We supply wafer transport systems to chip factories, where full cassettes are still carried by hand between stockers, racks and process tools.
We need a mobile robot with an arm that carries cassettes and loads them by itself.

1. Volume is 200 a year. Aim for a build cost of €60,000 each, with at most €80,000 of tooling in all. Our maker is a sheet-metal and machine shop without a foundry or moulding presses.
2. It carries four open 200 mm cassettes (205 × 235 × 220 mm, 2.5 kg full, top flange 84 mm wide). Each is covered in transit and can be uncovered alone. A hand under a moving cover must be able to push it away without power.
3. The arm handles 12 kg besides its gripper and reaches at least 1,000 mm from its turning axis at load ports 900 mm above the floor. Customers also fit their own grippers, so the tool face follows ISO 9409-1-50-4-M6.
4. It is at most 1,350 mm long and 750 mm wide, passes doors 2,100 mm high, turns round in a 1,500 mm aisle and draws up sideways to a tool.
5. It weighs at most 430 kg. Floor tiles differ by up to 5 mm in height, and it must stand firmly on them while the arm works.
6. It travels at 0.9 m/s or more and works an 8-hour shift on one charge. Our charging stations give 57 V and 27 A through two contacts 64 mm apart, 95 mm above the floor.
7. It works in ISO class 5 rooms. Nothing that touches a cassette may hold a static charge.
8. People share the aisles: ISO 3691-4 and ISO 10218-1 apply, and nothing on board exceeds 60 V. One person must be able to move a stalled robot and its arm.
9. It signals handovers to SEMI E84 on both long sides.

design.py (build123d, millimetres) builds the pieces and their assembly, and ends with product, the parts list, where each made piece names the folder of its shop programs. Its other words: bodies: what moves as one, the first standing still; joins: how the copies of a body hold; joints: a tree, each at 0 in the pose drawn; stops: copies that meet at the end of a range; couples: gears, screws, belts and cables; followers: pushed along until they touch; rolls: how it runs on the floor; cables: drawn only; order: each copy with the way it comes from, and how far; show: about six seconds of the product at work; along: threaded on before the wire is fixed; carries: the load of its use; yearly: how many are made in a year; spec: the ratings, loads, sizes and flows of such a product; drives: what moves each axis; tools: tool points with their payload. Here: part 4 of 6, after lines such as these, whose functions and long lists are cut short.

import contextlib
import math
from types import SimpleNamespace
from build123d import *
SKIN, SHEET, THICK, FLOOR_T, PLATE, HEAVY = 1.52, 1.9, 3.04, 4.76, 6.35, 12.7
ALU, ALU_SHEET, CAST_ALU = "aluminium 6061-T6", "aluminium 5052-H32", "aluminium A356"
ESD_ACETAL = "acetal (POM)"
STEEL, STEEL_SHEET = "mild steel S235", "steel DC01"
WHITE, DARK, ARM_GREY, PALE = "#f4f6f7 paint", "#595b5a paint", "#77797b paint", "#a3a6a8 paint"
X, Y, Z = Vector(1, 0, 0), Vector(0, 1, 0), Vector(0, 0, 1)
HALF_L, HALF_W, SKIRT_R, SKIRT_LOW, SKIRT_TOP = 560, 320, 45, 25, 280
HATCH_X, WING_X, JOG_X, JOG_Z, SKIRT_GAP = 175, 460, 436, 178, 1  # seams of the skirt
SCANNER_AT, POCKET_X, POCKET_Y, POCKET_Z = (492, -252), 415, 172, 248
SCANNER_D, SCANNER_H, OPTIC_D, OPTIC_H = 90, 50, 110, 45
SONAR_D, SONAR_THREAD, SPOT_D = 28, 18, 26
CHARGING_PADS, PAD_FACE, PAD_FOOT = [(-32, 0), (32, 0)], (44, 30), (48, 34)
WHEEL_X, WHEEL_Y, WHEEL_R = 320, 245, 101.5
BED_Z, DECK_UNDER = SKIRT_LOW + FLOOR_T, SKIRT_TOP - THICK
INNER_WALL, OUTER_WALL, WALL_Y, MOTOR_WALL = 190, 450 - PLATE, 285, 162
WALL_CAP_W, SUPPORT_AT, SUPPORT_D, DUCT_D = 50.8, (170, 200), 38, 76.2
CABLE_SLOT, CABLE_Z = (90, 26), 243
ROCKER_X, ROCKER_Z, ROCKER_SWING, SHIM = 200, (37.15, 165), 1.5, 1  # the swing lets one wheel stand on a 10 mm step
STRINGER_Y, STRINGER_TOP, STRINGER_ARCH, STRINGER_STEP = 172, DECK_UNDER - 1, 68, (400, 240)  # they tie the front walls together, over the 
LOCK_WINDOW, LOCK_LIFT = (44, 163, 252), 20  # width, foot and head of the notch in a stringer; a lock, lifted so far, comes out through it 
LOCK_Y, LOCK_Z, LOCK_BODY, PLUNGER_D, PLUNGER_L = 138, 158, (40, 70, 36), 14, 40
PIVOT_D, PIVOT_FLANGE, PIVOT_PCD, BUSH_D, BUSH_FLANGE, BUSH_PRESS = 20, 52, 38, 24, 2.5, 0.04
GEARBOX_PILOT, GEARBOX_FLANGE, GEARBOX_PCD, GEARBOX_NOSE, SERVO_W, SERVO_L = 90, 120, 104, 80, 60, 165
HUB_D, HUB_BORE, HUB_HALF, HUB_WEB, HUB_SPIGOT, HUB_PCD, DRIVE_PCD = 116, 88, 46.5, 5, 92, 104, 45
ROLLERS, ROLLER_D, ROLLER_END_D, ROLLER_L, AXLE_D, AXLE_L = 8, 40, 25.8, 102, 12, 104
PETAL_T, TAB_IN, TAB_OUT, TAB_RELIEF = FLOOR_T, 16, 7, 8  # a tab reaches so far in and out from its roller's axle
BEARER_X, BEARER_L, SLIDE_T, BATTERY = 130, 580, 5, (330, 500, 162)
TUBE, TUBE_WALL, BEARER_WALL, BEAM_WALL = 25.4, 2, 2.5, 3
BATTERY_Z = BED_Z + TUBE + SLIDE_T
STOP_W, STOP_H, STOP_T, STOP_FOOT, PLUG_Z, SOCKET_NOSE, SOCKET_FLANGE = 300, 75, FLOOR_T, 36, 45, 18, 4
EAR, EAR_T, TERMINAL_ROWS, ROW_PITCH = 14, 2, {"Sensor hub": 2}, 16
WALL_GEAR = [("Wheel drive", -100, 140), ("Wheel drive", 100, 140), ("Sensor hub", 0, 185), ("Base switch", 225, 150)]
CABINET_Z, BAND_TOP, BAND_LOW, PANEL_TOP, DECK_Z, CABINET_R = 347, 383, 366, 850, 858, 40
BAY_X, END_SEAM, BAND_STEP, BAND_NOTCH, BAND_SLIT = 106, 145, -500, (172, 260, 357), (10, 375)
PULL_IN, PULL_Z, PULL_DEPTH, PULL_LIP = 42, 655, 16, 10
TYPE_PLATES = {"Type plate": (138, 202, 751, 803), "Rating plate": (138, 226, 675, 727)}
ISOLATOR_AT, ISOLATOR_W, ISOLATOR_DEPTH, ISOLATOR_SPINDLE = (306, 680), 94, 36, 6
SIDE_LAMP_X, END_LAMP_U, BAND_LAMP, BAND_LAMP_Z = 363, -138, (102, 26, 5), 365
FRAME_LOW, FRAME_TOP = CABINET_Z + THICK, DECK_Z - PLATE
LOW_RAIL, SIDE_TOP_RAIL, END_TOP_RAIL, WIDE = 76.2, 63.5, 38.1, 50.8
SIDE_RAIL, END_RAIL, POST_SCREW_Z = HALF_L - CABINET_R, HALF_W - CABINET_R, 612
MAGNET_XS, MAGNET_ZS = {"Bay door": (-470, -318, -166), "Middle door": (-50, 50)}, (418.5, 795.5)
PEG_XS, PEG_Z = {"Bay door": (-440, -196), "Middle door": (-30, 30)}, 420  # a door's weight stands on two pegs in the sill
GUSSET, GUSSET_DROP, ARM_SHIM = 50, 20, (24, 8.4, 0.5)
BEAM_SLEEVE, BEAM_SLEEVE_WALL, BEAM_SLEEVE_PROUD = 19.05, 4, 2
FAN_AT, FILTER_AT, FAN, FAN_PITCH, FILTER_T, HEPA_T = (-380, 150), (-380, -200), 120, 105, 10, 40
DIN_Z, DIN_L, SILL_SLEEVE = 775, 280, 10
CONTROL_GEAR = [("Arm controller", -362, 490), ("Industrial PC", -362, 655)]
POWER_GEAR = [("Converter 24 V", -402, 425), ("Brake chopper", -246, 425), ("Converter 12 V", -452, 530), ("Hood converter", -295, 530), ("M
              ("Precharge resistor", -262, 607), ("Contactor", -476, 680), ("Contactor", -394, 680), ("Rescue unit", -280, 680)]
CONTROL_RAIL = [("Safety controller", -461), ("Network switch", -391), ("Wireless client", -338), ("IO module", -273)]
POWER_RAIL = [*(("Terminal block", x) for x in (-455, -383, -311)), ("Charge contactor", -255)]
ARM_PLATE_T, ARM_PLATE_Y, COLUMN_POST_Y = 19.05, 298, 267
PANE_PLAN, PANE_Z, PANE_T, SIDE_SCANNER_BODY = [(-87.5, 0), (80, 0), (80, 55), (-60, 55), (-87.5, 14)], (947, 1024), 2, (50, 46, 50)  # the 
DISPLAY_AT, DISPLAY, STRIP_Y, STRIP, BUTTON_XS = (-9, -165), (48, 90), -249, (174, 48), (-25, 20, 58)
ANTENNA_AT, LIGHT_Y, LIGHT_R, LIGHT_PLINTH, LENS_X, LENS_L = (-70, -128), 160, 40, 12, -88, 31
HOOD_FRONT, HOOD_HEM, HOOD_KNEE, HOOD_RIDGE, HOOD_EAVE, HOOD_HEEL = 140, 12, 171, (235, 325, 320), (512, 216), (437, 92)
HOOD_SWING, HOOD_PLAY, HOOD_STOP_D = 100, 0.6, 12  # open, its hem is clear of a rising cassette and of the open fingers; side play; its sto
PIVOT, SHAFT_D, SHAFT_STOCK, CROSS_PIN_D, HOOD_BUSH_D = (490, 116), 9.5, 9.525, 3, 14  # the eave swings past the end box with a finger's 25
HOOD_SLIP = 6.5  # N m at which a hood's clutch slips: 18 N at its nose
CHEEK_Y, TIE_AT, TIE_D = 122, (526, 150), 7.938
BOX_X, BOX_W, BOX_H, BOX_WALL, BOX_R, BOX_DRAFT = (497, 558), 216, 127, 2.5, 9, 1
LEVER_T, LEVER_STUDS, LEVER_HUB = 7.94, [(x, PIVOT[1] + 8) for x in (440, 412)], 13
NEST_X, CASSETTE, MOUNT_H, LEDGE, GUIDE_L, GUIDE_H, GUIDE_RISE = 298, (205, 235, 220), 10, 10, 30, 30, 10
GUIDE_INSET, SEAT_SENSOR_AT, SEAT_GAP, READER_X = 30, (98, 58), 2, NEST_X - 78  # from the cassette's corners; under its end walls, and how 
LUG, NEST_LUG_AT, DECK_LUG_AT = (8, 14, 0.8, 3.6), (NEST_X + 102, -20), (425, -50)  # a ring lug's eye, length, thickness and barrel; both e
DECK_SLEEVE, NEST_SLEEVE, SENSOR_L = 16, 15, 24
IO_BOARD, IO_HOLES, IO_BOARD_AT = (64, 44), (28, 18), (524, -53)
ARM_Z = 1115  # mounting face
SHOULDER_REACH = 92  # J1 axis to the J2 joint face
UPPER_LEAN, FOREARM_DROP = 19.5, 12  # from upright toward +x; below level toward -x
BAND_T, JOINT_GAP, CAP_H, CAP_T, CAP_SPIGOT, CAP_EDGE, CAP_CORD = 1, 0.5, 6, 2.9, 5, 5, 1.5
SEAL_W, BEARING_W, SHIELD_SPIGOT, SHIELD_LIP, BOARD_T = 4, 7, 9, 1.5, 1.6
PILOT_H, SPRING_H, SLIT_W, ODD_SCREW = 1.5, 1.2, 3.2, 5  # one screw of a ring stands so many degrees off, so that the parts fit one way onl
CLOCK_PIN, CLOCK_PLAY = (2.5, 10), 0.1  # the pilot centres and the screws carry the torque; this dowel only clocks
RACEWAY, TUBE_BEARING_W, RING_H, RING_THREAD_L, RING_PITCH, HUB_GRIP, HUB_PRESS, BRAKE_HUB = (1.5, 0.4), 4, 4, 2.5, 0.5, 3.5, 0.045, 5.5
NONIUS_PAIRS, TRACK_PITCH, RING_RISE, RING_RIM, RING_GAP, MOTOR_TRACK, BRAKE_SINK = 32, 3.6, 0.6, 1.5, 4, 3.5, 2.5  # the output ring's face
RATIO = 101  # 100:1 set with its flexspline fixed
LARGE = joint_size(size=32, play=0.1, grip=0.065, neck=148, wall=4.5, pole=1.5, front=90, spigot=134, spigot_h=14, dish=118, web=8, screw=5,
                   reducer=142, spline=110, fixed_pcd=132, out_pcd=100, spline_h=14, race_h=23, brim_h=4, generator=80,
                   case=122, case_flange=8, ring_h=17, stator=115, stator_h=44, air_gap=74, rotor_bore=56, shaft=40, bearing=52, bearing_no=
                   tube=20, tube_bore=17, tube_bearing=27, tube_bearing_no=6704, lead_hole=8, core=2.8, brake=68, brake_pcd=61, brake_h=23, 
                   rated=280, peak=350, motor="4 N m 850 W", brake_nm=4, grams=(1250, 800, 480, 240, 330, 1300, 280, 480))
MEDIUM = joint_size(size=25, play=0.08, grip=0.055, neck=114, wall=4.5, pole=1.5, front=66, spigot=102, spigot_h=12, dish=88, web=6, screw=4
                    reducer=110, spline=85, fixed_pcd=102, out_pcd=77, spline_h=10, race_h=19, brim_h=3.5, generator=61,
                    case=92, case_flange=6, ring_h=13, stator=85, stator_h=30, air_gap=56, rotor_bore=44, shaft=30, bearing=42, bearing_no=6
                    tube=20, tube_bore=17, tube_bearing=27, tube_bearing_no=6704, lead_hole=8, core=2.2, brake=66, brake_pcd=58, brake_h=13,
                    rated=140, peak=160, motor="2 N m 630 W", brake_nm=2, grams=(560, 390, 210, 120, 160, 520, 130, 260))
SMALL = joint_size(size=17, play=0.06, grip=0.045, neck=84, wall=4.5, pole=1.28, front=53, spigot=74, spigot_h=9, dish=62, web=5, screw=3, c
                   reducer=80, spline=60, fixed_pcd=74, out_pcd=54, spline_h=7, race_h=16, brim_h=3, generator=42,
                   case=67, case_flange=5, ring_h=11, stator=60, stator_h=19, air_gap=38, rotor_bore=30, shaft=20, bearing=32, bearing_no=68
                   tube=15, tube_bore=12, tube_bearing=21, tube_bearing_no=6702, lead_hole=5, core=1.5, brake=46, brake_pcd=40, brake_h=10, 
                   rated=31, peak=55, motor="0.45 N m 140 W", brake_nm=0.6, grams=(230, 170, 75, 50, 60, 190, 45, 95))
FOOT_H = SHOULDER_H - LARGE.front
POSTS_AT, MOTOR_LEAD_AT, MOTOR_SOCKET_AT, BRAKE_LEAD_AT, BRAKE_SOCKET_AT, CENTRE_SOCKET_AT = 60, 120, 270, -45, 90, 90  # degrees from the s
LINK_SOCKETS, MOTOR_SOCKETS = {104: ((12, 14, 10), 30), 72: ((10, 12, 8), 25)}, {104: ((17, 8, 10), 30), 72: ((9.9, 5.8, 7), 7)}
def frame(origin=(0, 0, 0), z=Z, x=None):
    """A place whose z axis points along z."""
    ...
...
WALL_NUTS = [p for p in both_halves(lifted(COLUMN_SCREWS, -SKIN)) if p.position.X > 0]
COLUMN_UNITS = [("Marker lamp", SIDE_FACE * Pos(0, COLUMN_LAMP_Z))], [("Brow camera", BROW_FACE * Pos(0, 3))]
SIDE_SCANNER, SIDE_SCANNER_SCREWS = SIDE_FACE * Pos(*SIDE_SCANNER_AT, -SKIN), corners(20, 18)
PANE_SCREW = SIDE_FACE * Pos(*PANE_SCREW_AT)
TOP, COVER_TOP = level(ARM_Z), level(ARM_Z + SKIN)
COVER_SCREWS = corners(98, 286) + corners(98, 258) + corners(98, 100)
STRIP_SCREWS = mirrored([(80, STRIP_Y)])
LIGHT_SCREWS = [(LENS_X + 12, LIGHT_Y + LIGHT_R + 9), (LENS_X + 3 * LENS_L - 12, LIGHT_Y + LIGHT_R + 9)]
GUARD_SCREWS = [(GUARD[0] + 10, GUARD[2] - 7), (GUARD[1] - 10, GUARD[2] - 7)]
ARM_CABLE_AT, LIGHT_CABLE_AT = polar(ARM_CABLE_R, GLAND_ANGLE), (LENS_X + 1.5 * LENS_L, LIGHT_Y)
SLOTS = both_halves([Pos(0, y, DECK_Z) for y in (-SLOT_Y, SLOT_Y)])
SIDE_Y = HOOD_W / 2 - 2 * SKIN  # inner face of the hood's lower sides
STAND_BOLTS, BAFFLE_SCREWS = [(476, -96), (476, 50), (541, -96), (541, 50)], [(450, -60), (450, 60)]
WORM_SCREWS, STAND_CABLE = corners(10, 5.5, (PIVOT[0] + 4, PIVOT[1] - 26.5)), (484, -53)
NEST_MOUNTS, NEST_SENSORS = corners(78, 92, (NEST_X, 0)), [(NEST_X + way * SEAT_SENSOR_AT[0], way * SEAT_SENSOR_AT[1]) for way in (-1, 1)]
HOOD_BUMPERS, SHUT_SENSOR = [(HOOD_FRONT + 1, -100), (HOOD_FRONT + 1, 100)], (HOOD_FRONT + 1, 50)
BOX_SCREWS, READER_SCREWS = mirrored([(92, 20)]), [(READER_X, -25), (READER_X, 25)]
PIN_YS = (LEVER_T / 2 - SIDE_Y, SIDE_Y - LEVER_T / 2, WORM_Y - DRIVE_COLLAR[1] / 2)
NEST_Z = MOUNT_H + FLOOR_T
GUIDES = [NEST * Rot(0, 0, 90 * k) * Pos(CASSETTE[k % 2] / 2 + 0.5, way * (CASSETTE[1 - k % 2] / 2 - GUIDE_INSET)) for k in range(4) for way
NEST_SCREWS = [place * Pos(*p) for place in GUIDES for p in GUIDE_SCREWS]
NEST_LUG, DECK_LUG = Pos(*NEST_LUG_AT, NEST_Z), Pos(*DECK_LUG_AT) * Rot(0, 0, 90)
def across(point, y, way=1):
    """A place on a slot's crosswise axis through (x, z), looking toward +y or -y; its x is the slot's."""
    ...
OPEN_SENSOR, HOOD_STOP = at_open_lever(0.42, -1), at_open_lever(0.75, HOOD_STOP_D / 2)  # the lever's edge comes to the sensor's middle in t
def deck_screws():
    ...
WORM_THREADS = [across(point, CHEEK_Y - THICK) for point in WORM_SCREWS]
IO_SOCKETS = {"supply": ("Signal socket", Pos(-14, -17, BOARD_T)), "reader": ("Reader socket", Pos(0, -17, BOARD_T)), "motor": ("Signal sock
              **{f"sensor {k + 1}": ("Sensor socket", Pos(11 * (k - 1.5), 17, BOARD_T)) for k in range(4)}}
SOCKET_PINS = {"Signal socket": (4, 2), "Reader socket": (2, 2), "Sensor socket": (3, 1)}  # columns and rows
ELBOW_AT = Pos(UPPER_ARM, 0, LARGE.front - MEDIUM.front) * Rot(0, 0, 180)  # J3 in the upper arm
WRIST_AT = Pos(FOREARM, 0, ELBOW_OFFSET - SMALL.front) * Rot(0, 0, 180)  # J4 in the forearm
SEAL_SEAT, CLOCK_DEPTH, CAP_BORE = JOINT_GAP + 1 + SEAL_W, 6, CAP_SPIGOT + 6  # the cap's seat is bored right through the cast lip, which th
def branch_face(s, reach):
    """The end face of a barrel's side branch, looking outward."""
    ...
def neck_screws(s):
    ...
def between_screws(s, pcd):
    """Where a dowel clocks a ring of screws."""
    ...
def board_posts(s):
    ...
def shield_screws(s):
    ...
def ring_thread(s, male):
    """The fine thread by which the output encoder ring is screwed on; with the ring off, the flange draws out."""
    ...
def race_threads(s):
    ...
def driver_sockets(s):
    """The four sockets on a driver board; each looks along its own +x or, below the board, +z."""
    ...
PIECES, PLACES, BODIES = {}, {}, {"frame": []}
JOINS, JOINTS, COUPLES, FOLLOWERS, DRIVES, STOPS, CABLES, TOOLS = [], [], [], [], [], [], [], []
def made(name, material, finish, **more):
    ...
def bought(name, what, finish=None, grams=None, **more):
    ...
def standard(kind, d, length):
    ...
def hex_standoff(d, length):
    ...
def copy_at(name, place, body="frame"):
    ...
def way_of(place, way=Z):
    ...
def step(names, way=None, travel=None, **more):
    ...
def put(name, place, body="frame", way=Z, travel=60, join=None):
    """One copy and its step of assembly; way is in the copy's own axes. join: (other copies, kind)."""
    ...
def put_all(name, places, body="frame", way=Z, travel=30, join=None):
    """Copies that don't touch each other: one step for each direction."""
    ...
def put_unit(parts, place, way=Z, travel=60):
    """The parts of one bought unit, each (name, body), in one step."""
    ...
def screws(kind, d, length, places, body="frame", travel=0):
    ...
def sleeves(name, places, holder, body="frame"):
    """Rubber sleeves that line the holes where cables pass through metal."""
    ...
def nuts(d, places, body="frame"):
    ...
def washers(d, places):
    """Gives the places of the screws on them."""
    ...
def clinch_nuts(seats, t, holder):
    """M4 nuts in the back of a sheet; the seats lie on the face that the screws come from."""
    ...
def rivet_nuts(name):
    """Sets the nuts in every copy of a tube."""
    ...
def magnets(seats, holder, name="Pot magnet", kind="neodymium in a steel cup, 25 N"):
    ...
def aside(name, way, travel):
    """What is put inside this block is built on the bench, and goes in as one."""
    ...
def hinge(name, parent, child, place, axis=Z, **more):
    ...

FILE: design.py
def spot(body, place, point, way):
    matrix = Matrix(place.wrapped.Transformation())
    return [body, [round(v, 2) for v in Vector(point).transform(matrix)], [round(v, 4) for v in Vector(way).transform(matrix, True)]]


def cable(d, *spots, finish="black rubber"):
    CABLES.append({"d": d, "finish": finish, "through": list(spots)})


def copies(name, piece):
    return [place * piece for place in PLACES[name]]


# ---------------------------------------------------------------- base
ELECTRICS = {  # name: what is bought, finish, grams
    "Marker lamp": ("amber LED marker lamp with moulded-on leads, 24 V 2 W", "#e3b98a plastic", 40), "Slot sensor": ("infrared distance sensor with moulded-on leads, 24 V 1 W", "black plastic", 40),
    "Docking camera": ("docking camera, Ethernet with PoE, 3 W", "#d5d8e4 paint", 70), "Handover unit": ("SEMI E84 optical transceiver 24 V 2 W, 8 in and 8 out", "#dcdeea plastic", 110),
    "Dock link": ("infrared data link with a moulded-on lead, 24 V 1 W", "black plastic", 12), "Charging block": ("charging contact block, 2 poles, 60 V 40 A, with a blocking diode that keeps its pads dead", "black plastic", 220),
    "Sonar": ("ultrasonic sensor M18 with moulded-on leads, 24 V 1 W", "#dcdeea plastic", 12), "Spot lamp": ("LED spot lamp M18 with moulded-on leads, 24 V 1 W", "#c9ccd6 paint", 12),
    "Wheel drive": ("servo drive 48 V 15 A, 40 A peak, CAN, with 24 V logic supply, safe torque off, sin/cos encoder output, brake output and brake release input", "#2b3e66 paint", 600),
    "Arm controller": ("DC robot controller 48 V 30 A, CAN, with 24 V logic supply and brake release input", "#3a3d42 paint", 9000), "Industrial PC": ("fanless industrial PC 24 V 60 W", "aluminium", 3400),
    "Converter 24 V": ("DC/DC converter 48 V to 24 V 15 A", "aluminium", 1400), "Converter 12 V": ("DC/DC converter 48 V to 12 V 5 A", "aluminium", 500),
    "Contactor": ("DC contactor 60 V 100 A, coil 24 V, with mirror contact", "black plastic", 420), "Precharge resistor": ("precharge resistor 22 ohm 50 W with a force-guided relay and a thermal fuse", "brass", 70),
    "Sensor hub": ("safety input and sensor hub, with four 8k2 edge inputs, safe speed and direction from two sin/cos encoders, and outputs for a scanner's field sets, 24 V 4 W", "#e8c21c plastic", 150), "Main fuse": ("fuse holder with fuse 80 V 100 A", "black plastic", 160),
    "Hood converter": ("DC/DC converter 48 V to 24 V 6 A", "aluminium", 500), "Brake chopper": ("brake chopper 58 V with resistor, 100 W, 2 kW peak", "aluminium", 400),
    "Charge fuse": ("two-pole fuse holder with fuses 80 V 40 A", "black plastic", 120), "Base switch": ("Ethernet switch, 5 ports, fed by PoE and passing it on, 3 W", "#4d5560 plastic", 150),
    "Rescue unit": ("brake release unit with a buffer battery 24 V 1.2 Ah, a key input and two hold-to-run outputs of 5 A", "#3a3d42 paint", 1300)}
WHERE = {}  # name: the places of that electric unit, for the cables
HELD_BY = {}  # (panel, half): its magnets


def electric(name, place, **more):
    WHERE.setdefault(name, []).append(place)
    return bought(name, *ELECTRICS[name], **more)


def weld(name, material, finish, places, to, way=Z, travel=80, body="frame"):
    return [put(made(name, material, finish), place, body, way, travel, (*(to(k) if callable(to) else to), "weld")) for k, place in enumerate(places)]


def fit_device(name, place, length=6):
    put(electric(name, place), place, travel=20)
    screws("Cap screw", 4, length, on(place * level(EAR_T), device_holes(name)))


def ring_nut(thread, pitch, place, travel=45, body="frame"):
    name = bought(f"Ring nut {thread}", f"thin nut M{thread} x {pitch}", "steel", threads=threads([level(4)], thread, 4, pitch=pitch))
    put(name, place, body, travel=travel)


def fit_panel_units(panel, half, units, eyes):
    for name, place in units:
        at, studs = half * place, on(half * place, unit_studs(name))
        put_all(standard("Stud", 3, 10), flipped(studs), way=-Z, travel=12, join=(panel, "press"))
        pads = on(at * level(-1), CHARGING_PADS) if name == "Charging block" else []
        step([copy_at(electric(name, at), at), *(copy_at(bought("Charging pad", ELECTRICS[name][0], "copper"), pad) for pad in pads)], way_of(at, -Z), 12)
        nuts(3, flipped(lifted(studs, -SKIN - 3)))
    for name, place in eyes:
        put(electric(name, half * place, threads=threads([level(0)], SONAR_THREAD, 16, True, 1)), half * place, travel=20)
        ring_nut(SONAR_THREAD, 1, half * place * under(-SKIN))


WHEELS = {"front left": (1, 1), "front right": (1, -1), "rear left": (-1, 1), "rear right": (-1, -1)}


def wheel_place(name):
    x, y = WHEELS[name]
    return frame((x * WHEEL_X, y * WHEEL_Y, WHEEL_R), Y * y, X * -y)


def fit_wheel(name):
    at, (x, y), wheel = wheel_place(name), WHEELS[name], f"{name} wheel"
    carrier, hand = "rocker" if x > 0 else "frame", x * y
    what = "servo gearmotor 48 V 400 W with safety sin/cos encoder, brake and moulded-on lead, planetary wheel gearbox 25:1 with hub bearings"
    drive = put_unit([(bought("Wheel gearmotor", what, "blackened steel", 4300), carrier),
                      (bought("Gearmotor output", what, "steel", 650, threads=threads(on(level(-HUB_WEB), DRIVE_BOLTS), 6, 14)), wheel)], at, Z, 260)
    screws("Cap screw", 6, 16, on(at * level(GEARBOX_Z + 8), bolt_circle(GEARBOX_PCD, 4, 45)), carrier)
    with aside(wheel, way_of(at), 140):
        put(made("Wheel hub", ALU, "aluminium"), at, wheel)
        for face in (at, at * Rot(180, 0, 0)):
            put(made(f"Roller plate {'right' if hand > 0 else 'left'}", "structural steel S355", "zinc steel"), face, wheel, Z, 40)
            screws("Button screw", 5, 12, on(face * level(HUB_HALF + PETAL_T), HUB_SCREWS), wheel)
        what = "antistatic polyurethane mecanum roller 40 x 102 on two sealed ball bearings"
        for k, place in enumerate(moved(at, roller_places(hand))):
            roller = f"{name} roller {k + 1}"
            put_unit([(bought("Roller axle", what, "steel", threads=threads(AXLE_ENDS, 6, 14)), wheel), (bought("Roller", what, "#c9ccc4 plastic", 130), roller)], place, X, 50)
            screws("Button screw", 6, 16, lifted(moved(place, AXLE_ENDS), PETAL_T), wheel)
            hinge(roller, wheel, roller, place)
    screws("Cap screw", 6, 20, on(at * level(HUB_WEB), DRIVE_BOLTS), wheel)
    JOINTS.insert(-ROLLERS, {"name": wheel, "type": "hinge", "on": carrier, "moves": wheel, "at": list(at.position), "axis": [0, 1, 0]})
    DRIVES.append({"joint": wheel, "by": drive, "rated": 30, "peak": 60, "speed": 600, "brake": True})


def fit_base():
    floor = put(made("Chassis floor", STEEL, DARK), Location())
    weld("Battery bearer", STEEL, DARK, [Pos(x, 0, BED_Z + TUBE / 2) * Rot(0, 0, 90) for x in (-BEARER_X, BEARER_X)], [floor])
    inner = weld("Inner wall", STEEL, DARK, HALF_TURNS, [floor])
    outer = weld("Outer wall", STEEL, DARK, HALF_TURNS, [floor])
    weld("Motor wall", STEEL, DARK, [wheel_place(name) * level(GEARBOX_Z - PLATE) for name in ("rear left", "rear right")], [floor, inner[1], outer[1]], Y, 260)
    weld("Stringer", STEEL, DARK, [Pos(0, way * (STRINGER_Y + PLATE / 2)) for way in (-1, 1)], [floor, inner[0], outer[0]], travel=260)
    weld("Wall cap", STEEL, DARK, HALF_TURNS, lambda k: [inner[k]])
    for half, wall in zip(HALF_TURNS, outer):
        with aside(f"shelf on {wall}", Z, 80):
            shelf, = weld("Scanner shelf", STEEL, DARK, [half], [wall])
            clinch_nuts(on(half * Pos(*SCANNER_AT, POCKET_Z), SCANNER_FEET), THICK, shelf)
    rivet_nuts("Battery bearer")
    for k, half in enumerate(HALF_TURNS):
        for name, seats in SKIRT_MAGNETS.items():
            HELD_BY[name, k] = magnets(moved(half, seats), floor)
        for wall, x in ((inner[k], INNER_WALL), (outer[k], OUTER_WALL)):
            put(bought("Slot grommet", "oblong cable grommet 90 x 26", "black rubber", material="rubber EPDM"), half * side(x) * Pos(0, CABLE_Z), travel=12, join=(wall, "snap"))
    buffers = put_all(bought("Rocker buffer", "FOOT 20x3"), [Pos(WHEEL_X, y, BED_Z) * Rot(180, 0, 0) for y in (-MOTOR_WALL - 3, MOTOR_WALL + 3)], way=-Z, join=(floor, "glue"))

    beams = [frame((WHEEL_X + way * (WHEEL_X - ROCKER_X), 0, WHEEL_R), X * -way) for way in (-1, 1)]
    with aside("rocker", Z, 260):
        first = put(made("Rocker beam", STEEL, DARK), beams[0], "rocker")
        ends = weld("Rocker end", STEEL, DARK, [wheel_place(name) * level(GEARBOX_Z - PLATE) for name in ("front right", "front left")], [first], body="rocker")
        second, = weld("Rocker beam", STEEL, DARK, beams[1:], ends, -Z, body="rocker")
        for place, beam in zip(beams, (first, second)):
            put(bought("Rocker bush", "flanged bronze bush 20 x 24 x 12", "bronze", material="phosphor bronze"), place, "rocker", -Z, 15, (beam, "press"))
    for place in (frame((INNER_WALL, 0, WHEEL_R), -X, -Y), frame((OUTER_WALL + PLATE, 0, WHEEL_R), X, Y)):
        put(bought("Rocker shim", "shim washer DIN 988 20 x 28, chosen to suit the weldment", "steel"), place * level(-PLATE - SHIM), way=Y, travel=160)
        put(made("Pivot pin", "steel C45", "blackened steel"), place, travel=25)
        screws("Cap screw", 6, 12, on(place * level(6), bolt_circle(PIVOT_PCD, 3, 90)))
    hinge("rocker", "frame", "rocker", Pos(WHEEL_X, 0, WHEEL_R), X, range=[-ROCKER_SWING, ROCKER_SWING])  # follows an uneven floor
    STOPS.extend({"joint": "rocker", "at": way * ROCKER_SWING, "between": [end, buffer]} for way, end, buffer in zip((1, -1), ends, buffers))
    for name in WHEELS:
        fit_wheel(name)
    # A plunger follows each end of the rocker while the wheels' brakes are open. When they close, so does its valve: the robot works and stops on all four wheels
    what = "hydraulic axle lock, 5 kN, stroke 10, with a sprung plunger, a valve 24 V 8 W that is shut without supply, and a moulded-on lead"
    for k, place in enumerate(LOCKS):
        name = f"rocker lock {k + 1}"
        lock = [copy_at(bought("Rocker lock", what, "blackened steel", 620, threads=threads(LOCK_THREADS, 6, 14)), place), copy_at(bought("Lock plunger", what, "steel"), place * PLUNGER_AT, name)]
        step(lock, path=[[0, 0, LOCK_LIFT], [0, math.copysign(HALF_W - LOCK_Y + LOCK_BODY[0], place.position.Y), 0]])
        screws("Cap screw", 6, 16, lifted(moved(place, LOCK_THREADS), PLATE))
        JOINTS.append({"name": name, "type": "slide", "on": "frame", "moves": name, "at": list((place * PLUNGER_AT * level(PLUNGER_L / 2)).position), "axis": [0, 0, 1], "range": [-5, 5], "holds_by": lock})
        FOLLOWERS.append({"joint": name, "between": [lock[1], first], "toward": -1})
    for half in HALF_TURNS:
        for name, y, z in WALL_GEAR:
            fit_device(name, half * side(OUTER_WALL + PLATE) * Pos(y, z), 8)

    for x in (-BEARER_X, BEARER_X):
        place = Pos(x, 0, BED_Z + TUBE) * Rot(0, 0, 90)
        put(made("Battery slide", "acetal (POM)", "white plastic"), place, travel=20)
        screws("Sunk screw", 4, 16, on(place * level(SLIDE_T), SLIDE_SCREWS))
    for half in HALF_TURNS[::-1]:
        place = half * Pos(0, -BATTERY[1] / 2, BED_Z + TUBE)
        if half == HALF_TURNS[0]:
            battery = bought("Battery", "lithium iron phosphate pack 51.2 V 65 Ah in a steel case with a lipped grip, with fuse, thermistors, shunt, and a protection board that reports charge, current and temperature by CAN", "#30343b paint", 38000, threads=threads(battery_threads(), 6, 14))
            put(battery, level(BATTERY_Z), way=-Y, travel=600)
        put(made("Battery stop", STEEL, "zinc steel"), place)
        screws("Cap screw", 6, 20, on(place * level(STOP_T), mirrored([(BEARER_X, BATTERY[1] / 2 - STOP_SCREW)])))
        if half == HALF_TURNS[0]:
            screws("Cap screw", 6, 12, on(place * front(-STOP_T), BATTERY_BOLTS))
        else:
            put(bought("Battery socket", "blind-mate socket 60 V 100 A, 2 poles and signal, floating 2 mm", "black plastic", 120), place * front(-STOP_T) * Pos(0, PLUG_Z), travel=25)
            screws("Cap screw", 4, 8, on(place * front(-STOP_T - SOCKET_FLANGE), SOCKET_SCREWS))

    with aside("base deck", Z, 60):
        deck = put(made("Base deck", STEEL, DARK), Location())
        clinch_nuts(DECK_NUTS, THICK, deck)
        weld("Cable duct", STEEL, DARK, [Location()], [deck])
        sleeves("Duct sleeve", [under(SKIRT_TOP)], deck)
    for place in both_halves([Pos(*SCANNER_AT, POCKET_Z)]):
        what = "safety laser scanner 275 degrees, 16 switched field sets, two safe outputs and Ethernet, 24 V 4 W"
        step([copy_at(bought("Scanner body", what, "#75777a paint", 480), place), copy_at(bought("Scanner optic", what, "black plastic", 190), place * level(SCANNER_H))], Z, 60)
        screws("Black screw", 4, 10, on(place * level(3), SCANNER_FEET))
    put_all(made("Cabinet support", STEEL, DARK), [Pos(*at) for at in corners(*SUPPORT_AT)])


def fit_skirt():
    edge = "pressure-sensitive safety edge with its 8k2 end resistor and lead, on an adhesive carrier rail, "
    for k, half in enumerate(HALF_TURNS):
        for name in ("End cover charging" if k else "End cover", "Wheel cover camera", "Wheel cover scanner", "Battery hatch"):
            end = name.startswith("End")
            way, shape = (-X, "End cover") if end else (-Y, name)
            with aside(f"{name} {len(PLACES.get(name, [])) + 1}", way_of(half, way), 160):
                panel = put(made(name, STEEL_SHEET, DARK), half)
                fit_panel_units(panel, half, *SKIRT_UNITS[name])
                sleeves("Edge sleeve", [half * EDGE_LEADS[shape] * level(-SKIN)], panel)
                plug = bought("Panel plug", "keyed socket and latched plug, 16 crimped pins 3 A, in an adhesive holder", "black plastic", 14)
                put(plug, half * PANEL_PLUGS[shape], way=-Z, travel=20, join=(panel, "glue"))
                if name in SADDLES:
                    put_all(bought("Lead saddle", "adhesive wire saddle 18 x 32", "white plastic", material="PA6"), moved(half, SADDLES[name]), way=-Z, travel=20, join=(panel, "glue"))
            JOINS.extend([panel, magnet, "magnet"] for magnet in HELD_BY[shape, k])
            screws("Black screw", 4, 8, moved(half, SKIRT_SCREWS[shape]))
            shift = {"Wheel cover camera": -1, "Wheel cover scanner": 1}.get(name, 0) * (WING_X + HATCH_X) / 2
            bumper, kind, grams = ("End bumper", "end", 600) if end else ("Wheel bumper", "283 long", 130) if shift else ("Hatch bumper", "350 long", 160)
            put(bought(bumper, edge + kind, "#666867 rubber", grams, material="rubber EPDM"), half * Pos(shift, 0, 0), way=way, travel=140, join=(panel, "glue"))
        put(bought("Floor camera", "3D floor camera, Ethernet with PoE, 3 W", "#dcdeea plastic", 45), half, way=-X, travel=80)
        screws("Button screw", 4, 12, moved(half, lifted(FLOOR_CAMERA_SCREWS, 4)))


# ---------------------------------------------------------------- cabinet and column
ELECTRICS |= {"Safety controller": ("two-channel safety controller 24 V 5 W", "#e8c21c plastic", 450), "Network switch": ("Ethernet switch, 12 ports with PoE, 24 V 40 W", "#4d5560 plastic", 350),
              "Wireless client": ("wireless client 12 V 6 W", "#4d5560 plastic", 300), "IO module": ("CAN input and output module 24 V 3 W, 32 in and 32 out, with a separate actuator supply", "#b9bcc0 plastic", 250),
              "Terminal block": ("two-pole distribution block 60 V 100 A with branch fuses", "#8a8f96 plastic", 300), "Fan": ("high-pressure fan 120 x 25 with guard, 24 V 12 W, 200 Pa", "black plastic", 160),
              "End sonar": ("ultrasonic sensor M18, 24 V 1 W, dark face", "#55585a plastic", 12), "Brow camera": ("marker camera M18, Ethernet with PoE, 2 W", "#a9aec0 paint", 18),
              "Band lamp": ("flat amber LED marker lamp 24 V 2 W", "#e3b98a plastic", 16), "Side scanner": ("safety laser scanner 270 degrees, two safe outputs and Ethernet, 24 V 4 W", "black plastic", 160),
              "Stop button": ("emergency stop button 22 mm, two break contacts 24 V 3 A", "#d2321f plastic", 45), "Start button": ("guarded push button 22 mm, lit, 24 V", "#4a4aa8 plastic", 30),
              "Push button": ("hold-to-run push button 22 mm with a guard collar, lit, 24 V", "#b4b8c4 paint", 25), "Display": ("OLED status display with adhesive back, 24 V 1 W", "black plastic", 20),
              "Antenna": ("WLAN puck antenna M12", "white plastic", 30), "Stack light base": ("signal light, red, amber and green, 24 V 3 W", "#a7acba plastic", 200),
              "Key switch": ("key switch 22 mm, three positions, the key comes out only in the middle one, 24 V", "#d5d8e4 paint", 45),
              "Charge contactor": ("rail-mounted DC contactor 60 V 40 A, coil 24 V", "#b9bcc0 plastic", 220),
              "Isolator switch": ("main isolator switch 60 V 100 A, lockable", "black plastic", 300)}


def fit_frame():
    floor = put(made("Cabinet floor", STEEL, WHITE), Location())
    clinch_nuts(FLOOR_NUTS, THICK, floor)
    side_sills = weld("Side sill", STEEL, WHITE, HALF_TURNS, [floor])
    end_sills = weld("End sill", STEEL, WHITE, HALF_TURNS, [floor])
    beams = weld("Floor beam", STEEL, WHITE, both_halves([Pos(SUPPORT_AT[0], 0, FRAME_LOW + WIDE / 2) * Rot(0, 0, 90)]), [floor, *side_sills])
    weld("Beam sleeve", STEEL, WHITE, both_halves([Pos(SUPPORT_AT[0], way * SUPPORT_AT[1], FRAME_LOW) for way in (-1, 1)]), lambda k: [beams[k // 2]])
    side_rails, end_rails = [], []
    for half, side_sill, end_sill in zip(HALF_TURNS, side_sills, end_sills):
        posts = weld("Side post", STEEL, WHITE, on(half, mirrored([(SIDE_RAIL - TUBE / 2, RAIL_Y)])), [side_sill])
        posts += weld("Middle post", STEEL, WHITE, on(half, mirrored([(BAY_X, RAIL_Y)])), [side_sill])
        side_rails += weld("Side rail", STEEL, WHITE, [half], posts)
        stays = [half * pull_at(opening) * level(-PULL_DEPTH) * Rot(0, 0, 180 * k) for k, opening in enumerate(DOORS.values())]
        weld("Door stay", STEEL, WHITE, stays, lambda k: [posts[2 * k]], travel=20)
        posts = weld("End post", STEEL, WHITE, on(half, [(RAIL_X, way * (END_RAIL - TUBE / 2)) for way in (-1, 1)]), [end_sill])
        posts += weld("Seam post", STEEL, WHITE, [half * Pos(RAIL_X, -END_SEAM) * Rot(0, 0, -90)], [end_sill])
        end_rails += weld("End rail", STEEL, WHITE, [half], posts)
    for k, half in enumerate(HALF_TURNS):
        place = half * level(FRAME_TOP - GUSSET_DROP)
        weld("Corner gusset", STEEL, WHITE, [place], [side_rails[k], end_rails[k]])
        weld("Corner gusset", STEEL, WHITE, [place * Rot(180, 0, 0)], [side_rails[1 - k], end_rails[k]], -Z)
    for half in HALF_TURNS:
        beam = weld("Deck beam", STEEL, WHITE, [half * Pos(BAY_X, 0, FRAME_TOP - WIDE / 2) * Rot(0, 0, 90)], side_rails)
        posts = weld("Column post", STEEL, WHITE, [half * Pos(BEAM_X, COLUMN_POST_Y) * Rot(0, 0, 90)], beam)
        posts += weld("Column post", STEEL, WHITE, [half * Pos(BEAM_X, -COLUMN_POST_Y, FRAME_TOP + BEAM_Z) * Rot(180, 0, 0) * Rot(0, 0, 90)], beam, -Z)
        weld("Arm beam", STEEL, WHITE, [half * Pos(BEAM_X, 0, BEAM_Z) * Rot(0, 0, 90)], posts)
    for name in ("Side sill", "End sill", "Side rail", "End rail", "Middle post", "Seam post", "Column post", "Deck beam"):
        rivet_nuts(name)
    for k, half in enumerate(HALF_TURNS):
        for name in MAGNET_XS:
            HELD_BY[name, k] = [magnet for z, holder in zip(MAGNET_ZS, (side_sills[k], side_rails[k]))
                                for magnet in magnets(moved(half, door_seats(MAGNET_XS, z, [name])), holder, "Door magnet", "ferrite in a steel cup, 4 N")]
    sleeves("Duct sleeve", [level(CABINET_Z)], floor)


def fit_cabinet():
    with aside("cabinet frame", Z, 60):
        fit_frame()
    screws("Cap screw", 10, 140, washers(10, on(level(FRAME_LOW + WIDE + BEAM_SLEEVE_PROUD), corners(*SUPPORT_AT))))
    for half, name, gear, clipped in zip(HALF_TURNS, ("Control plate", "Power plate"), (CONTROL_GEAR, POWER_GEAR), (CONTROL_RAIL, POWER_RAIL)):
        fan, inlet = half * Pos(*FAN_AT, FRAME_LOW + HEPA_T), half * Pos(*FILTER_AT, FRAME_LOW)
        # The fans keep cabinet and wheel bay below the room's pressure: every gap leaks inward, and all air leaves through these filters
        put(bought("Exhaust filter", "HEPA H14 filter cassette 120 x 120 x 40, with gaskets", "white plastic", 140), fan * level(-HEPA_T))
        put(electric("Fan", fan), fan)
        screws("Cap screw", 4, 70, on(fan * level(25), corners(FAN_PITCH / 2, FAN_PITCH / 2)))
        put(bought("Inlet filter", "inlet grille 120 x 120 with filter mat", "black plastic", 60), inlet)
        screws("Cap screw", 4, 16, on(inlet * level(FILTER_T), corners(FAN_PITCH / 2, FAN_PITCH / 2)))
        with aside(name, Z, 520):
            clinch_nuts(moved(half, gear_nuts(gear)), SHEET, put(made(name, "galvanised steel DX51D", "zinc steel"), half))
            for device, x, z in gear:
                fit_device(device, half * GEAR_FACE * Pos(x, z))
            rail = put(bought("DIN rail", "mounting rail TH 35 x 7.5, 280 long", "zinc steel"), half * DIN_AT)
            screws("Button screw", 4, 6, on(half * DIN_AT * level(1), DIN_SCREWS))
            for device, x in clipped:
                place = half * GEAR_FACE * Pos(x, DIN_Z)
                put(electric(device, place), place, travel=20, join=(rail, "snap"))
        screws("Cap screw", 4, 8, on(half * level(FRAME_LOW + SHEET), GEAR_FEET))
    for k, half in enumerate(HALF_TURNS):
        with aside(f"column wall {k + 1}", way_of(half, X), 60):
            clinch_nuts(moved(half, WALL_NUTS), SHEET, put(made("Column wall", STEEL_SHEET, WHITE), half))
        screws("Button screw", 4, 12, moved(half, WALL_SCREWS))
    put_all(bought("Arm shim", "laminated shim 8.4 x 24, peeled to level the arm plate", "steel"), on(level(BEAM_Z + TUBE), PLATE_BOLTS), travel=5)
    plate = put(made("Arm plate", ALU, "#242426 paint"), Location())
    screws("Sunk screw", 8, 35, on(TOP, PLATE_BOLTS))
    put(made("Top cover", STEEL_SHEET, WHITE), Location())
    screws("Button screw", 4, 8, on(COVER_TOP, COVER_SCREWS))
    sleeves("Column sleeve", on(TOP * level(-ARM_PLATE_T), [ARM_CABLE_AT, LIGHT_CABLE_AT]), plate)
    with aside("button strip", Z, 60):
        put(made("Button strip", STEEL_SHEET, DARK), Location())
        for name, x in zip(("Start button", "Key switch", "Push button"), BUTTON_XS):
            place = COVER_TOP * Pos(x, STRIP_Y)
            put(electric(name, place, threads=threads([level(0)], 22, 12, True, 1)), place, travel=40)
            ring_nut(22, 1, place * under(-SKIN))
    screws("Black screw", 4, 8, on(COVER_TOP, STRIP_SCREWS))
    put(electric("Display", TOP * Pos(*DISPLAY_AT)), TOP * Pos(*DISPLAY_AT), join=(plate, "glue"))
    put(electric("Antenna", COVER_TOP * Pos(*ANTENNA_AT), threads=threads([level(0)], 12, 18, True, 1.75)), COVER_TOP * Pos(*ANTENNA_AT))
    light = [copy_at(electric("Stack light base", COVER_TOP), COVER_TOP)]
    for k, (name, colour) in enumerate((("Red lens", "#b8343f"), ("Amber lens", "#b57a22"), ("Green lens", "#1c7a2a"))):
        light.append(copy_at(bought(name, ELECTRICS["Stack light base"][0], colour + " plastic", 40), COVER_TOP * Pos(LENS_X + k * LENS_L, 0)))
    step(light, Z, 60)
    screws("Button screw", 4, 10, on(COVER_TOP * level(2), LIGHT_SCREWS))

def fit_panel(name, half, way, rows):
    """A skin with what it carries, built on the bench and screwed to the frame."""
    with aside(f"{name} {len(PLACES.get(name, [])) + 1}", way_of(half, way), 120):
        panel = put(made(name, STEEL_SHEET, WHITE), half)
        if name == "Door panel":
            at = half * STOP_BUTTON
            put(bought("Legend disc", "yellow legend disc 72 for a 22 mm button", "#cfd22a plastic"), at, travel=10)
            put(bought("Stop collar", "guard collar for a 22 mm mushroom button", "#5a4a20 plastic"), at, travel=10)
            put(electric("Stop button", at, threads=threads([level(0)], 22, 14, True, 1)), at)
            ring_nut(22, 1, at * under(-SKIN))
        if name in ("Corner panel", "Isolator panel"):
            clinch_nuts(on(half * PORT, PORT_SCREWS), SKIN, panel)
            put(made("Port cover", STEEL_SHEET, WHITE), half * PORT, travel=10)
            screws("Button screw", 4, 6, on(half * PORT * level(SKIN), PORT_SCREWS))
            fit_panel_units(panel, half, [], [("End sonar", END_SENSOR)])
        if name == "Isolator panel":
            for plate, (x0, x1, z0, z1) in TYPE_PLATES.items():
                put(bought(plate, f"self-adhesive plate {x1 - x0} x {z1 - z0} x 0.5", WHITE, 4), half, way=-Y, travel=5, join=(panel, "glue"))
            floor = ISOLATOR * level(-ISOLATOR_DEPTH)
            put_all(standard("Stud", 3, 10), flipped(on(ISOLATOR, ISOLATOR_STUDS)), way=-Z, travel=12, join=(panel, "press"))
            put(made("Isolator recess", STEEL_SHEET, "#7d8586 paint"), ISOLATOR, way=-Z, travel=15)
            nuts(3, flipped(on(ISOLATOR * level(-2 * SKIN), ISOLATOR_STUDS)))
            switch = put(electric("Isolator switch", floor, threads=threads(on(level(-SKIN), SWITCH_SCREWS), 4, 10)), floor, way=-Z, travel=20)
            screws("Button screw", 4, 8, on(floor, SWITCH_SCREWS))
            put(bought("Isolator knob", "red handle for the main isolator", "#a81c1c plastic", 60), floor, join=(switch, "press"))  # it clips onto the square spindle, which turns inside the switch
        if name == "Column panel":
            fit_panel_units(panel, half, *COLUMN_UNITS)
            put(electric("Side scanner", half * SIDE_SCANNER, threads=threads(on(level(0), SIDE_SCANNER_SCREWS), 3, 8)), half * SIDE_SCANNER, way=-Z, travel=20)
            screws("Button screw", 3, 8, on(half * SIDE_SCANNER * level(SKIN), SIDE_SCANNER_SCREWS))
            put(made("Column pane", "resin", "#4f7a5c plastic"), half, way=Y, travel=60, join=(panel, "glue"))
            screws("Button screw", 3, 10, [half * PANE_SCREW])
            nuts(3, [half * PANE_SCREW * under(-SKIN - PANE_T)])
    screws("Button screw", 4, 6 if name == "Column panel" else 12, moved(half, rows))


def fit_skins():
    put(made("Cable guard", "resin", "clear"), COVER_TOP)
    screws("Button screw", 4, 10, on(COVER_TOP * level(2.5), GUARD_SCREWS))
    for k, half in enumerate(HALF_TURNS):
        fit_panel("Corner panel" if k else "Isolator panel", half, (X - Y).normalized(), panel_screws("Corner panel"))
        fit_panel("Door panel", half, (X * -3 - Y).normalized(), panel_screws("Door panel"))
        for name, way in (("Door band", -X - Y), ("Lamp band", X - Y)):
            put(made(name, STEEL_SHEET, WHITE), half, way=way.normalized())
            screws("Button screw", 4, 12, moved(half, panel_screws(name)))
        for sill, place in ((f"Side sill-{1 + k}", half * SIDE_LAMP * level(-SKIN)), (f"End sill-{2 - k}", half * Rot(0, 0, 180) * END_LAMP_AT * level(-SKIN))):
            sleeves("Sill sleeve", [place * level(-TUBE)], sill)
            put(electric("Band lamp", place), place, travel=10)
            screws("Button screw", 3, 12, on(place * level(BAND_LAMP[2] - 2), LAMP_SCREWS))
        put(made("Middle panel", STEEL_SHEET, WHITE), half, way=-Y)
        screws("Button screw", 4, 12, moved(half, panel_screws("Middle panel")))
        fit_panel("Column panel", half, -Y, COLUMN_SCREWS)
        for name, opening in DOORS.items():
            with aside(f"{name} {k + 1}", way_of(half, -Y), 40):
                leaf = put(made(name, STEEL_SHEET, WHITE), half)
                put_all(standard("Stud", 4, 8), flipped(lifted(moved(half, door_seats(PEG_XS, PEG_Z, [name])), SKIN)), way=-Z, travel=10, join=(leaf, "press"))
                pull = bought("Door pull", "flush die-cast clip-in pull 27 x 57, with a finger lip", WHITE, 30)  # its barbs are left off
                put(pull, half * pull_at(opening), travel=20, join=(leaf, "clamp"))
            screws("Button screw", 4, 8, [half * pull_at(opening) * level(2 - PULL_DEPTH)], travel=25)  # no door opens without a tool
            JOINS.extend([leaf, magnet, "magnet"] for magnet in HELD_BY[name, k])
    fit_skirt()


# ---------------------------------------------------------------- cassette slots
ELECTRICS |= {"Proximity sensor": ("optical proximity sensor M8 with plug, range 10 mm, 24 V 0.3 W", "steel", 8), "RFID reader": ("RFID reader 134 kHz, range 60 mm, RS-485, 24 V 1 W", "black plastic", 20),
              "Seat sensor": ("optical sensor M8 with plug and background suppression, range 3 mm, 24 V 0.3 W", "steel", 8),
              "Lever sensor": ("inductive sensor M8 with plug, range 2 mm on all metals, 24 V 0.3 W", "steel", 8),
              "Cassette sensor": ("optical proximity sensor M8 with plug, range 50 mm, 24 V 0.3 W", "steel", 8)}


def proximity_sensor(place, proud, name="Proximity sensor"):
    """Screwed in until it stands so far proud of its plate, and locked by a nut."""
    put(electric(name, place * level(proud), threads=threads([level(0)], 8, SENSOR_L, True, 1)), place * level(proud), travel=SENSOR_L + 2)
    ring_nut(8, 1, place, proud + 2)


def fit_io_board(place, body, name, travel=30):
    with aside(f"{name} board", way_of(place), travel):
        board = put(made("IO board", "FR4", "green"), place, body)
        for kind, pins in SOCKET_PINS.items():
            socket = bought(kind, f"keyed socket and plug, {math.prod(pins)} pins 3 A", "white plastic", 2)
            put_all(socket, [place * spot for other, spot in IO_SOCKETS.values() if other == kind], body, join=(board, "solder"))
    screws("Cap screw", 3, 6, on(place * level(BOARD_T), corners(*IO_HOLES)), body, travel)


def fit_nest(slot, name):
    mount = bought("Nest mount", "elastomer mount 15 x 10, M4 male and female", "black rubber", 5, threads=threads([level(0)], 4, 6, True) + threads([level(MOUNT_H)], 4, 6))
    put_all(mount, on(slot, NEST_MOUNTS), travel=10)
    put_all(bought("Hood bumper", "rubber buffer 15 x 12, M4", "black rubber", 4, threads=threads([level(0)], 4, 6, True)), on(slot, HOOD_BUMPERS), travel=10)
    proximity_sensor(slot * Pos(*SHUT_SENSOR), HOOD_HEM - 2)
    with aside(f"{name} nest", Z, 40):
        plate = put(made("Carrier plate", ALU, "aluminium"), slot)
        sleeves("Nest sleeve", [slot * Pos(READER_X, 0, MOUNT_H)], plate)
        for place in on(slot * level(NEST_Z), NEST_SENSORS):
            proximity_sensor(place, LEDGE - SEAT_GAP, "Seat sensor")
        put_all(made("Cassette guide", ESD_ACETAL, "black plastic"), moved(slot, GUIDES))
        screws("Button screw", 4, 16, flipped(lifted(moved(slot, NEST_SCREWS), -FLOOR_T)))
        put(electric("RFID reader", slot * Pos(READER_X, 0, NEST_Z)), slot * Pos(READER_X, 0, NEST_Z), travel=10)
        screws("Button screw", 3, 8, on(slot * level(NEST_Z + 3), READER_SCREWS))
    screws("Sunk screw", 4, 10, on(slot * level(NEST_Z), NEST_MOUNTS))
    lugs = moved(slot, [NEST_LUG, DECK_LUG])  # the earth strap bridges the rubber mounts; the threads and the lands under the screws are bare
    put_all(bought("Ring lug", "crimp ring terminal M4, tinned", "steel", material="copper"), lugs, travel=10)
    screws("Button screw", 4, 6, lifted(lugs, LUG[2]))


def fit_hood(slot, name):
    axle, stops, levers = slot * across(PIVOT, 0), [], []
    board = slot * Pos(*IO_BOARD_AT, 8) * Rot(0, 0, 90)
    with aside(f"{name} stand", Z, 40):
        stand = put(made("Hood stand", ALU_SHEET, WHITE), slot)
        put_all(standard("Clinch standoff", 3, 8), on(board * level(-8), corners(*IO_HOLES)), way=-Z, travel=10, join=(stand, "press"))
        clinch_nuts(on(slot * side(BOX_X[1] - BOX_WALL), BOX_SCREWS), THICK, stand)
        for way in (-1, 1):
            put(made("Hood bush", "acetal (POM)", "black plastic"), slot * across(PIVOT, CHEEK_Y, way), travel=8, join=(stand, "press"))
            place = slot * across(HOOD_STOP, CHEEK_Y, way)
            stops.append(put(bought("Hood stop", "stop pin 12 x 13, a rubber sleeve on a steel core, M5 female", "black rubber", 6, threads=threads([under(0)], 5, 9)), place, travel=10))
            screws("Button screw", 5, 10, [place * under(-THICK)])
        proximity_sensor(slot * across(OPEN_SENSOR, CHEEK_Y, -1), SIDE_Y - LEVER_T - CHEEK_Y - 1.4, "Lever sensor")
        fit_io_board(board, "frame", name)
    screws("Cap screw", 5, 8, on(slot * level(THICK), STAND_BOLTS))
    # The clutch lies between worm wheel and hollow shaft: without power a hand moves the hood, and its two sensors then find its place again
    what = f"sealed self-locking worm gear motor with encoder and built-in slip clutch of {HOOD_SLIP} N m, hollow shaft 9.5, 24 V 20 W, 10 rpm, 5.5 N m"
    drive = [copy_at(bought("Hood gearmotor", what, "blackened steel", 420, threads=threads(WORM_THREADS, 4, 8)), slot), copy_at(bought("Hood motor shaft", what, "steel"), axle, name)]
    step(drive, way_of(slot, -X), 45)
    screws("Button screw", 4, 10, lifted(moved(slot, WORM_THREADS), THICK))
    step([copy_at(made("Baffle", ALU_SHEET, DARK), slot)], path=[[0, 0, 52], [round(v) for v in way_of(slot, Vector(-160, 0, 60))]])
    screws("Button screw", 4, 6, on(slot * level(SKIN), BAFFLE_SCREWS))
    with aside(name, Z, 200):
        nose = put(made("Hood front", ALU_SHEET, WHITE), slot, name)
        sides = [put(made("Hood side", ALU_SHEET, WHITE), slot * Pos(0, y, 0), name, Y * way, 20, (nose, "weld")) for way, y in ((-1, -SIDE_Y), (1, SIDE_Y + SKIN))]
        put(made("Hood cap", ALU_SHEET, WHITE), slot, name, Z, 80, (nose, *sides, "weld"))
        for way, wall, y in zip((-1, 1), sides, (LEVER_T - SIDE_Y, SIDE_Y)):
            studs = [slot * across(point, SIDE_Y + SKIN, way) for point in LEVER_STUDS]
            put_all(standard("Stud", 4, 15), flipped(studs), name, -Z, 18, (wall, "press"))
            levers.append(put(made("Hood lever", ALU, "#8b8e93 paint"), slot * Pos(0, y, 0), name, Y * -way, 20))
            nuts(4, flipped(lifted(studs, -SKIN - LEVER_T)), name)
    shaft = put(made("Hood shaft", "stainless steel 303", "steel"), axle, name, Z * math.copysign(1, axle.position.Y * way_of(axle).Y), 2 * SIDE_Y + 10)
    for y, hub, length in zip(PIN_YS, [*levers, drive[1]], (22, 22, 16)):
        pin = bought(f"Spring pin {CROSS_PIN_D}x{length}", f"heavy slotted spring pin {CROSS_PIN_D} x {length}, stainless", "steel")
        put(pin, slot * Pos(PIVOT[0], y, PIVOT[1]), name, -Z, 28, (shaft, hub, "press"))
    put(made("Tie rod", ALU, WHITE), slot * across(TIE_AT, 0), way=X, travel=30)
    screws("Button screw", 4, 10, [slot * across(TIE_AT, CHEEK_Y, way) for way in (-1, 1)])
    put(made("End box", "ABS", "#eef0ee plastic"), slot, way=X, travel=70)
    screws("Button screw", 4, 8, on(slot * side(BOX_X[1]), BOX_SCREWS))
    hinge(name, "frame", name, axle, range=[0, HOOD_SWING])
    STOPS.append({"joint": name, "at": HOOD_SWING, "between": [levers[0], stops[0]]})
    DRIVES.append({"joint": name, "by": drive, "rated": 5.5, "peak": HOOD_SLIP, "speed": 60, "brake": True})


def fit_slots():
    for half in HALF_TURNS:
        put(made("Carrier deck", ALU, "#e4e6e8 paint"), half, way=(X + Z).normalized())
        for places, d, length in zip(deck_screws(), (5, 4), (20, 12)):
            screws("Sunk screw", d, length, moved(half, places))
    for k, slot in enumerate(SLOTS):
        sleeves("Deck sleeve", on(slot * level(-PLATE), [STAND_CABLE, (READER_X, 0), *NEST_SENSORS]), f"Carrier deck-{k // 2 + 1}")
        fit_nest(slot, f"slot {k + 1}")
        fit_hood(slot, f"hood {k + 1}")


# ---------------------------------------------------------------- arm
UPPER_WAY = Vector(math.sin(math.radians(UPPER_LEAN)), 0, math.cos(math.radians(UPPER_LEAN)))
FORE_WAY = Vector(-math.cos(math.radians(FOREARM_DROP)), 0, -math.sin(math.radians(FOREARM_DROP)))
FOOT = level(ARM_Z)
J1 = frame((0, 0, ARM_Z + FOOT_H), Z, Y)
J2 = frame((J1 * branch_face(LARGE, SHOULDER_REACH)).position, Y, UPPER_WAY)
J3 = J2 * ELBOW_AT
FORE = frame(J3.position, -Y, FORE_WAY)
J4 = FORE * WRIST_AT
J5 = frame(J4.position + (Y - X) * SMALL.front, X, -Y)
J6 = frame(J5.position - (X + Z) * SMALL.front, Z, X)
TOOL = frame(J6.position, Z, -X)
NECKS = {"J1": FOOT * level(FOOT_H), "J2": J1 * branch_face(LARGE, SHOULDER_REACH), "J3": FORE * under(0), "J4": J5 * branch_face(SMALL, SMALL.front), "J5": J6 * branch_face(SMALL, SMALL.front), "J6": TOOL}
# name: size, place, the body that houses it, the body on its output, degrees each way, degrees a second, angle as drawn
AXES = {"J1": (LARGE, J1, "shoulder", "frame", 270, 120, 0),
        "J2": (LARGE, J2, "upper arm", "shoulder", 180, 120, UPPER_LEAN),
        "J3": (MEDIUM, J3, "upper arm", "forearm", 163, 180, -90 - FOREARM_DROP - UPPER_LEAN),
        "J4": (SMALL, J4, "forearm", "wrist 1", 180, 150, -FOREARM_DROP),
        "J5": (SMALL, J5, "wrist 1", "wrist 2", 180, 150, 0),
        "J6": (SMALL, J6, "wrist 2", "tool", 270, 180, 0)}


def ball_bearing(number, sizes, place, outer_body, inner_body, way, travel):
    what = f"BEARING {number}" if number == SMALL.bearing_no else f"sealed ball bearing {number}-2RS, " + " x ".join(map(str, sizes))
    rings = [(bought(f"Bearing {number} {ring_name} ring", what, "steel"), body) for ring_name, body in (("outer", outer_body), ("inner", inner_body))]
    return put_unit(rings, place, way, travel)


def shaft_seal(name, bore, outside, place, body, way, travel, seat):
    put(bought(name, f"shaft seal {bore} x {outside} x {SEAL_W}", "black rubber", material="rubber NBR"), place, body, way, travel, (seat, "press"))


def fit_joint(name):
    """Builds a joint's cartridge, fits it into its barrel, and adds flange, encoder ring and driver.
    Its zero is measured between its two dowels and kept in its driver board."""
    s, at, house, out, swing, speed, drawn = AXES[name]
    rotor, output, n, far = f"{name} rotor", NECKS[name], s.size, s.length + 20
    motor = f"frameless servo motor {s.stator} mm, 10 pole pairs, 48 V {s.motor}"
    gear = f"strain wave reducer size {n}, 100:1, hollow, with crossed roller bearing"
    brake = f"spring-applied brake 24 V {s.brake_nm} N m, hub bore {s.shaft - 1} H7"
    link = next(c for c in BODIES[house] if c.rpartition("-")[0] in ("Shoulder", "Upper arm", "Forearm", "Wrist housing"))
    dowel, bearing = bought("Dowel 2.5x10", "ISO2338 {}x{}".format(*CLOCK_PIN)), (s.bearing_no, (s.shaft, s.bearing, BEARING_W))
    put_all(dowel, lifted(moved(at, on(under(s.z_seat), between_screws(s, s.fixed_pcd))), -CLOCK_DEPTH), house, travel=s.z_ring, join=(link, "press"))
    with aside(f"{name} cartridge", -way_of(at), far):
        case = put(made(f"Motor housing {n}", ALU, "aluminium"), at, house)
        shaft_seal(f"Input seal {n}", s.shaft, s.bearing - 4, at * level(s.z_case), house, Z, far, case)
        stator = put(bought(f"Stator {n}", motor, "copper", s.grams[5]), at, house, Z, far, (case, "glue"))
        with aside(f"{name} rotor", way_of(at), far):  # both bearings are pressed on by their inner rings
            shaft = put(made(f"Rotor shaft {n}", "steel C45", "blackened steel"), at, rotor)
            magnets = put(bought(f"Magnet ring {n}", motor, "steel", s.grams[6]), at, rotor, Z, far, (shaft, "glue"))
            front_outer, front_inner = ball_bearing(*bearing, at * level(s.z_bearing), house, rotor, -Z, far)
            _, rear_inner = ball_bearing(*bearing, at * level(s.z_shield), house, rotor, Z, far)
        what = f"wave spring for a {s.bearing} mm bearing seat, 2.5 high when free, {s.bearing} N at {SPRING_H}"
        put(bought(f"Wave spring {n}", what, "steel"), at * level(s.z_shield + BEARING_W), house, Z, far)
        shield = put(made(f"End shield {n}", ALU, "aluminium"), at, house, Z, far)
        sleeves("Lead sleeve" if s is SMALL else "Wide lead sleeve", [at * Pos(*polar(s.lead_r, MOTOR_LEAD_AT), s.z_shield)], shield, house)  # slit lengthwise
        JOINS.extend([[front_outer, case, "glue"], [front_inner, shaft, "press"], [rear_inner, shaft, "press"]])  # bearing rings are bonded with a compound that lets go when warmed
        screws("Sunk screw", 3, 8, moved(at, shield_screws(s)), house)
        _, disc = put_unit([(bought(f"Brake body {n}", brake, "blackened steel", s.grams[7]), house), (bought(f"Brake disc {n}", brake, "steel"), rotor)], at, Z, far)
        screws("Cap screw", 2.5, {10: 16, 13: 20, 23: 30}[s.brake_h], on(at * level(s.z_brake + s.brake_h - BRAKE_SINK), bolt_circle(s.brake_pcd, 3, 90)), house)
        carrier = put(made(f"Encoder hub {s.tube}", "steel C45", "blackened steel"), at * level(s.z_tail), rotor, Z, 20, (shaft, "press"))
        tube_outer, tube_inner = ball_bearing(s.tube_bearing_no, (s.tube, s.tube_bearing, TUBE_BEARING_W), at * level(s.z_tube_bearing), rotor, out, Z, 20)
        put(bought(f"Motor encoder ring {s.tube}", f"magnetic encoder ring, one track of 10 pole pairs, {2 * s.motor_ring:g} across, on a steel cup of bore {s.hub}", "blackened steel"), at * level(s.z_rings), rotor, Z, 20, (carrier, "glue"))
        put_all(hex_standoff(3, s.post_low), on(at * level(s.z_brake), board_posts(s)), house, travel=10)
        parts = [copy_at(bought(f"Outer race {n}", gear, "steel", s.grams[0]), at, house),
                 copy_at(bought(f"Inner race {n}", gear, "steel", s.grams[1], threads=threads(race_threads(s), s.screw, 11)), output, out),
                 copy_at(bought(f"Circular spline {n}", gear, "blackened steel", s.grams[2]), output, out),
                 copy_at(bought(f"Flexspline {n}", gear, "steel", s.grams[3]), at, house),
                 copy_at(bought(f"Wave generator {n}", gear, "steel", s.grams[4]), at, rotor)]
        step(parts, -way_of(at), 60)
        shaft_seal(f"Tube seal {n}", s.tube, s.shaft + 2, at * level(s.web + 1), rotor, -Z, 15, parts[4])  # keeps the grease out of the hollow shaft
        JOINS.extend([[disc, shaft, "press"], [parts[4], shaft, "press"], [tube_outer, carrier, "press"]])
    screws("Cap screw", s.screw, s.lengths[0], on(at * under(s.z_race + JOINT_GAP), bolt_circle(s.fixed_pcd, s.count)), house)
    shaft_seal(f"Output seal {n}", s.spigot, s.reducer + 2, at * level(SEAL_SEAT - SEAL_W), house, -Z, 12, link)
    with aside(f"{name} output", -way_of(at), far):
        hub = put(made("Tool body", ALU, PALE) if name == "J6" else made(f"Output flange {n}", ALU, "aluminium"), output, out)
        put_all(dowel, lifted(moved(output, on(under(s.web), between_screws(s, s.out_pcd))), -CLOCK_PIN[1] / 2), out, -Z, 12, (hub, "press"))
        tube = put(made(f"Cable tube {n}", ALU, "aluminium", threads=ring_thread(s, True)), output, out, -Z, far, (hub, "glue"))
    JOINS.append([tube_inner, tube, "glue"])
    screws("Cap screw", s.screw, s.lengths[1], on(output * under(0), bolt_circle(s.out_pcd, s.count)), out)
    what = f"magnetic encoder ring, nonius, {NONIUS_PAIRS} and {NONIUS_PAIRS - 1} pole pairs, master poles of {s.pole} mm, on a steel hub with a locking patch, M{s.tube - 1} x {RING_PITCH}"
    put(bought(f"Output encoder ring {s.tube}", what, "blackened steel", threads=ring_thread(s, False)), output * level(s.z_rings), out, Z, 40)
    at_board = at * level(s.z_board)
    with aside(f"{name} driver", way_of(at), 50):
        board = put(made(f"Driver board {s.board}", "FR4", "green"), at_board, house)
        sockets = driver_sockets(s)
        what = f"keyed right-angle socket with two slim plugs, 2 x 48 V {LINK_SOCKETS[s.board][1]} A and 5 x signal"
        put_all(bought(f"Link socket {s.board}", what, "black plastic", 4), moved(at_board, [sockets["centre"], sockets["rim"]]), house, join=(board, "solder"))
        put(bought(f"Motor socket {s.board}", f"keyed socket and plug, 3 pins {MOTOR_SOCKETS[s.board][1]} A", "white plastic", 3), at_board * sockets["motor"], house, join=(board, "solder"))
        put(bought("Brake socket", "keyed socket and plug, 2 pins 3 A", "white plastic", 1), at_board * sockets["brake"], house, join=(board, "solder"))
    put_all(hex_standoff(3, s.post_high), on(at_board * level(BOARD_T), board_posts(s)), house, travel=10)

    inward = name in ("J1", "J2")  # these two carry their own motors round
    hinge(name, *((out, house) if inward else (house, out)), at, range=[-swing - drawn, swing - drawn])
    hinge(rotor, house, rotor, at)
    COUPLES.append({"follows": rotor, "drive": name, "ratio": -RATIO if inward else RATIO, "between": [parts[4], parts[3] if inward else parts[2]], "unit": True})
    DRIVES.append({"joint": name, "by": [stator, magnets], "rated": s.rated, "peak": s.peak, "speed": speed, "brake": True})


def close_joint(name):
    """The screws and band on a joint's neck, and its cap."""
    s, at, house, out, *_ = AXES[name]
    if name != "J6":
        screws("Sunk screw", s.screw, s.lengths[2], moved(NECKS[name], neck_screws(s)), out, 300 if name == "J3" else 0)  # at the elbow, in between both links
        link = next(c for c in BODIES[out] if c.rpartition("-")[0] in ("Arm foot", "Shoulder", "Forearm", "Wrist housing"))
        band = copy_at(made(f"Joint band {s.size}", "ABS", "#77797b plastic", flexible=True), NECKS[name], out)
        step([band], in_place="wound")
        JOINS.append([band, link, "glue"])  # on transfer tape; it is peeled off to part the joint
    with aside(f"{name} cap", way_of(at), 30):
        put(made(f"Joint cap {s.size}", ALU, ARM_GREY), at, house)
        bore = s.reducer - 2.5
        put(bought(f"Cap seal {s.size}", f"ORING {bore}x{CAP_CORD}"), at * level(s.z_end - CAP_SPIGOT + 2.55), house, -Z, 10)
    sealing = bought("Sealing screw M3x8", "countersunk sealing screw M3 x 8, with an O-ring under its head", "steel", threads=threads([level(-2)], 3, 6, True))
    put_all(sealing, on(at * level(s.length), board_posts(s)), house, travel=10)
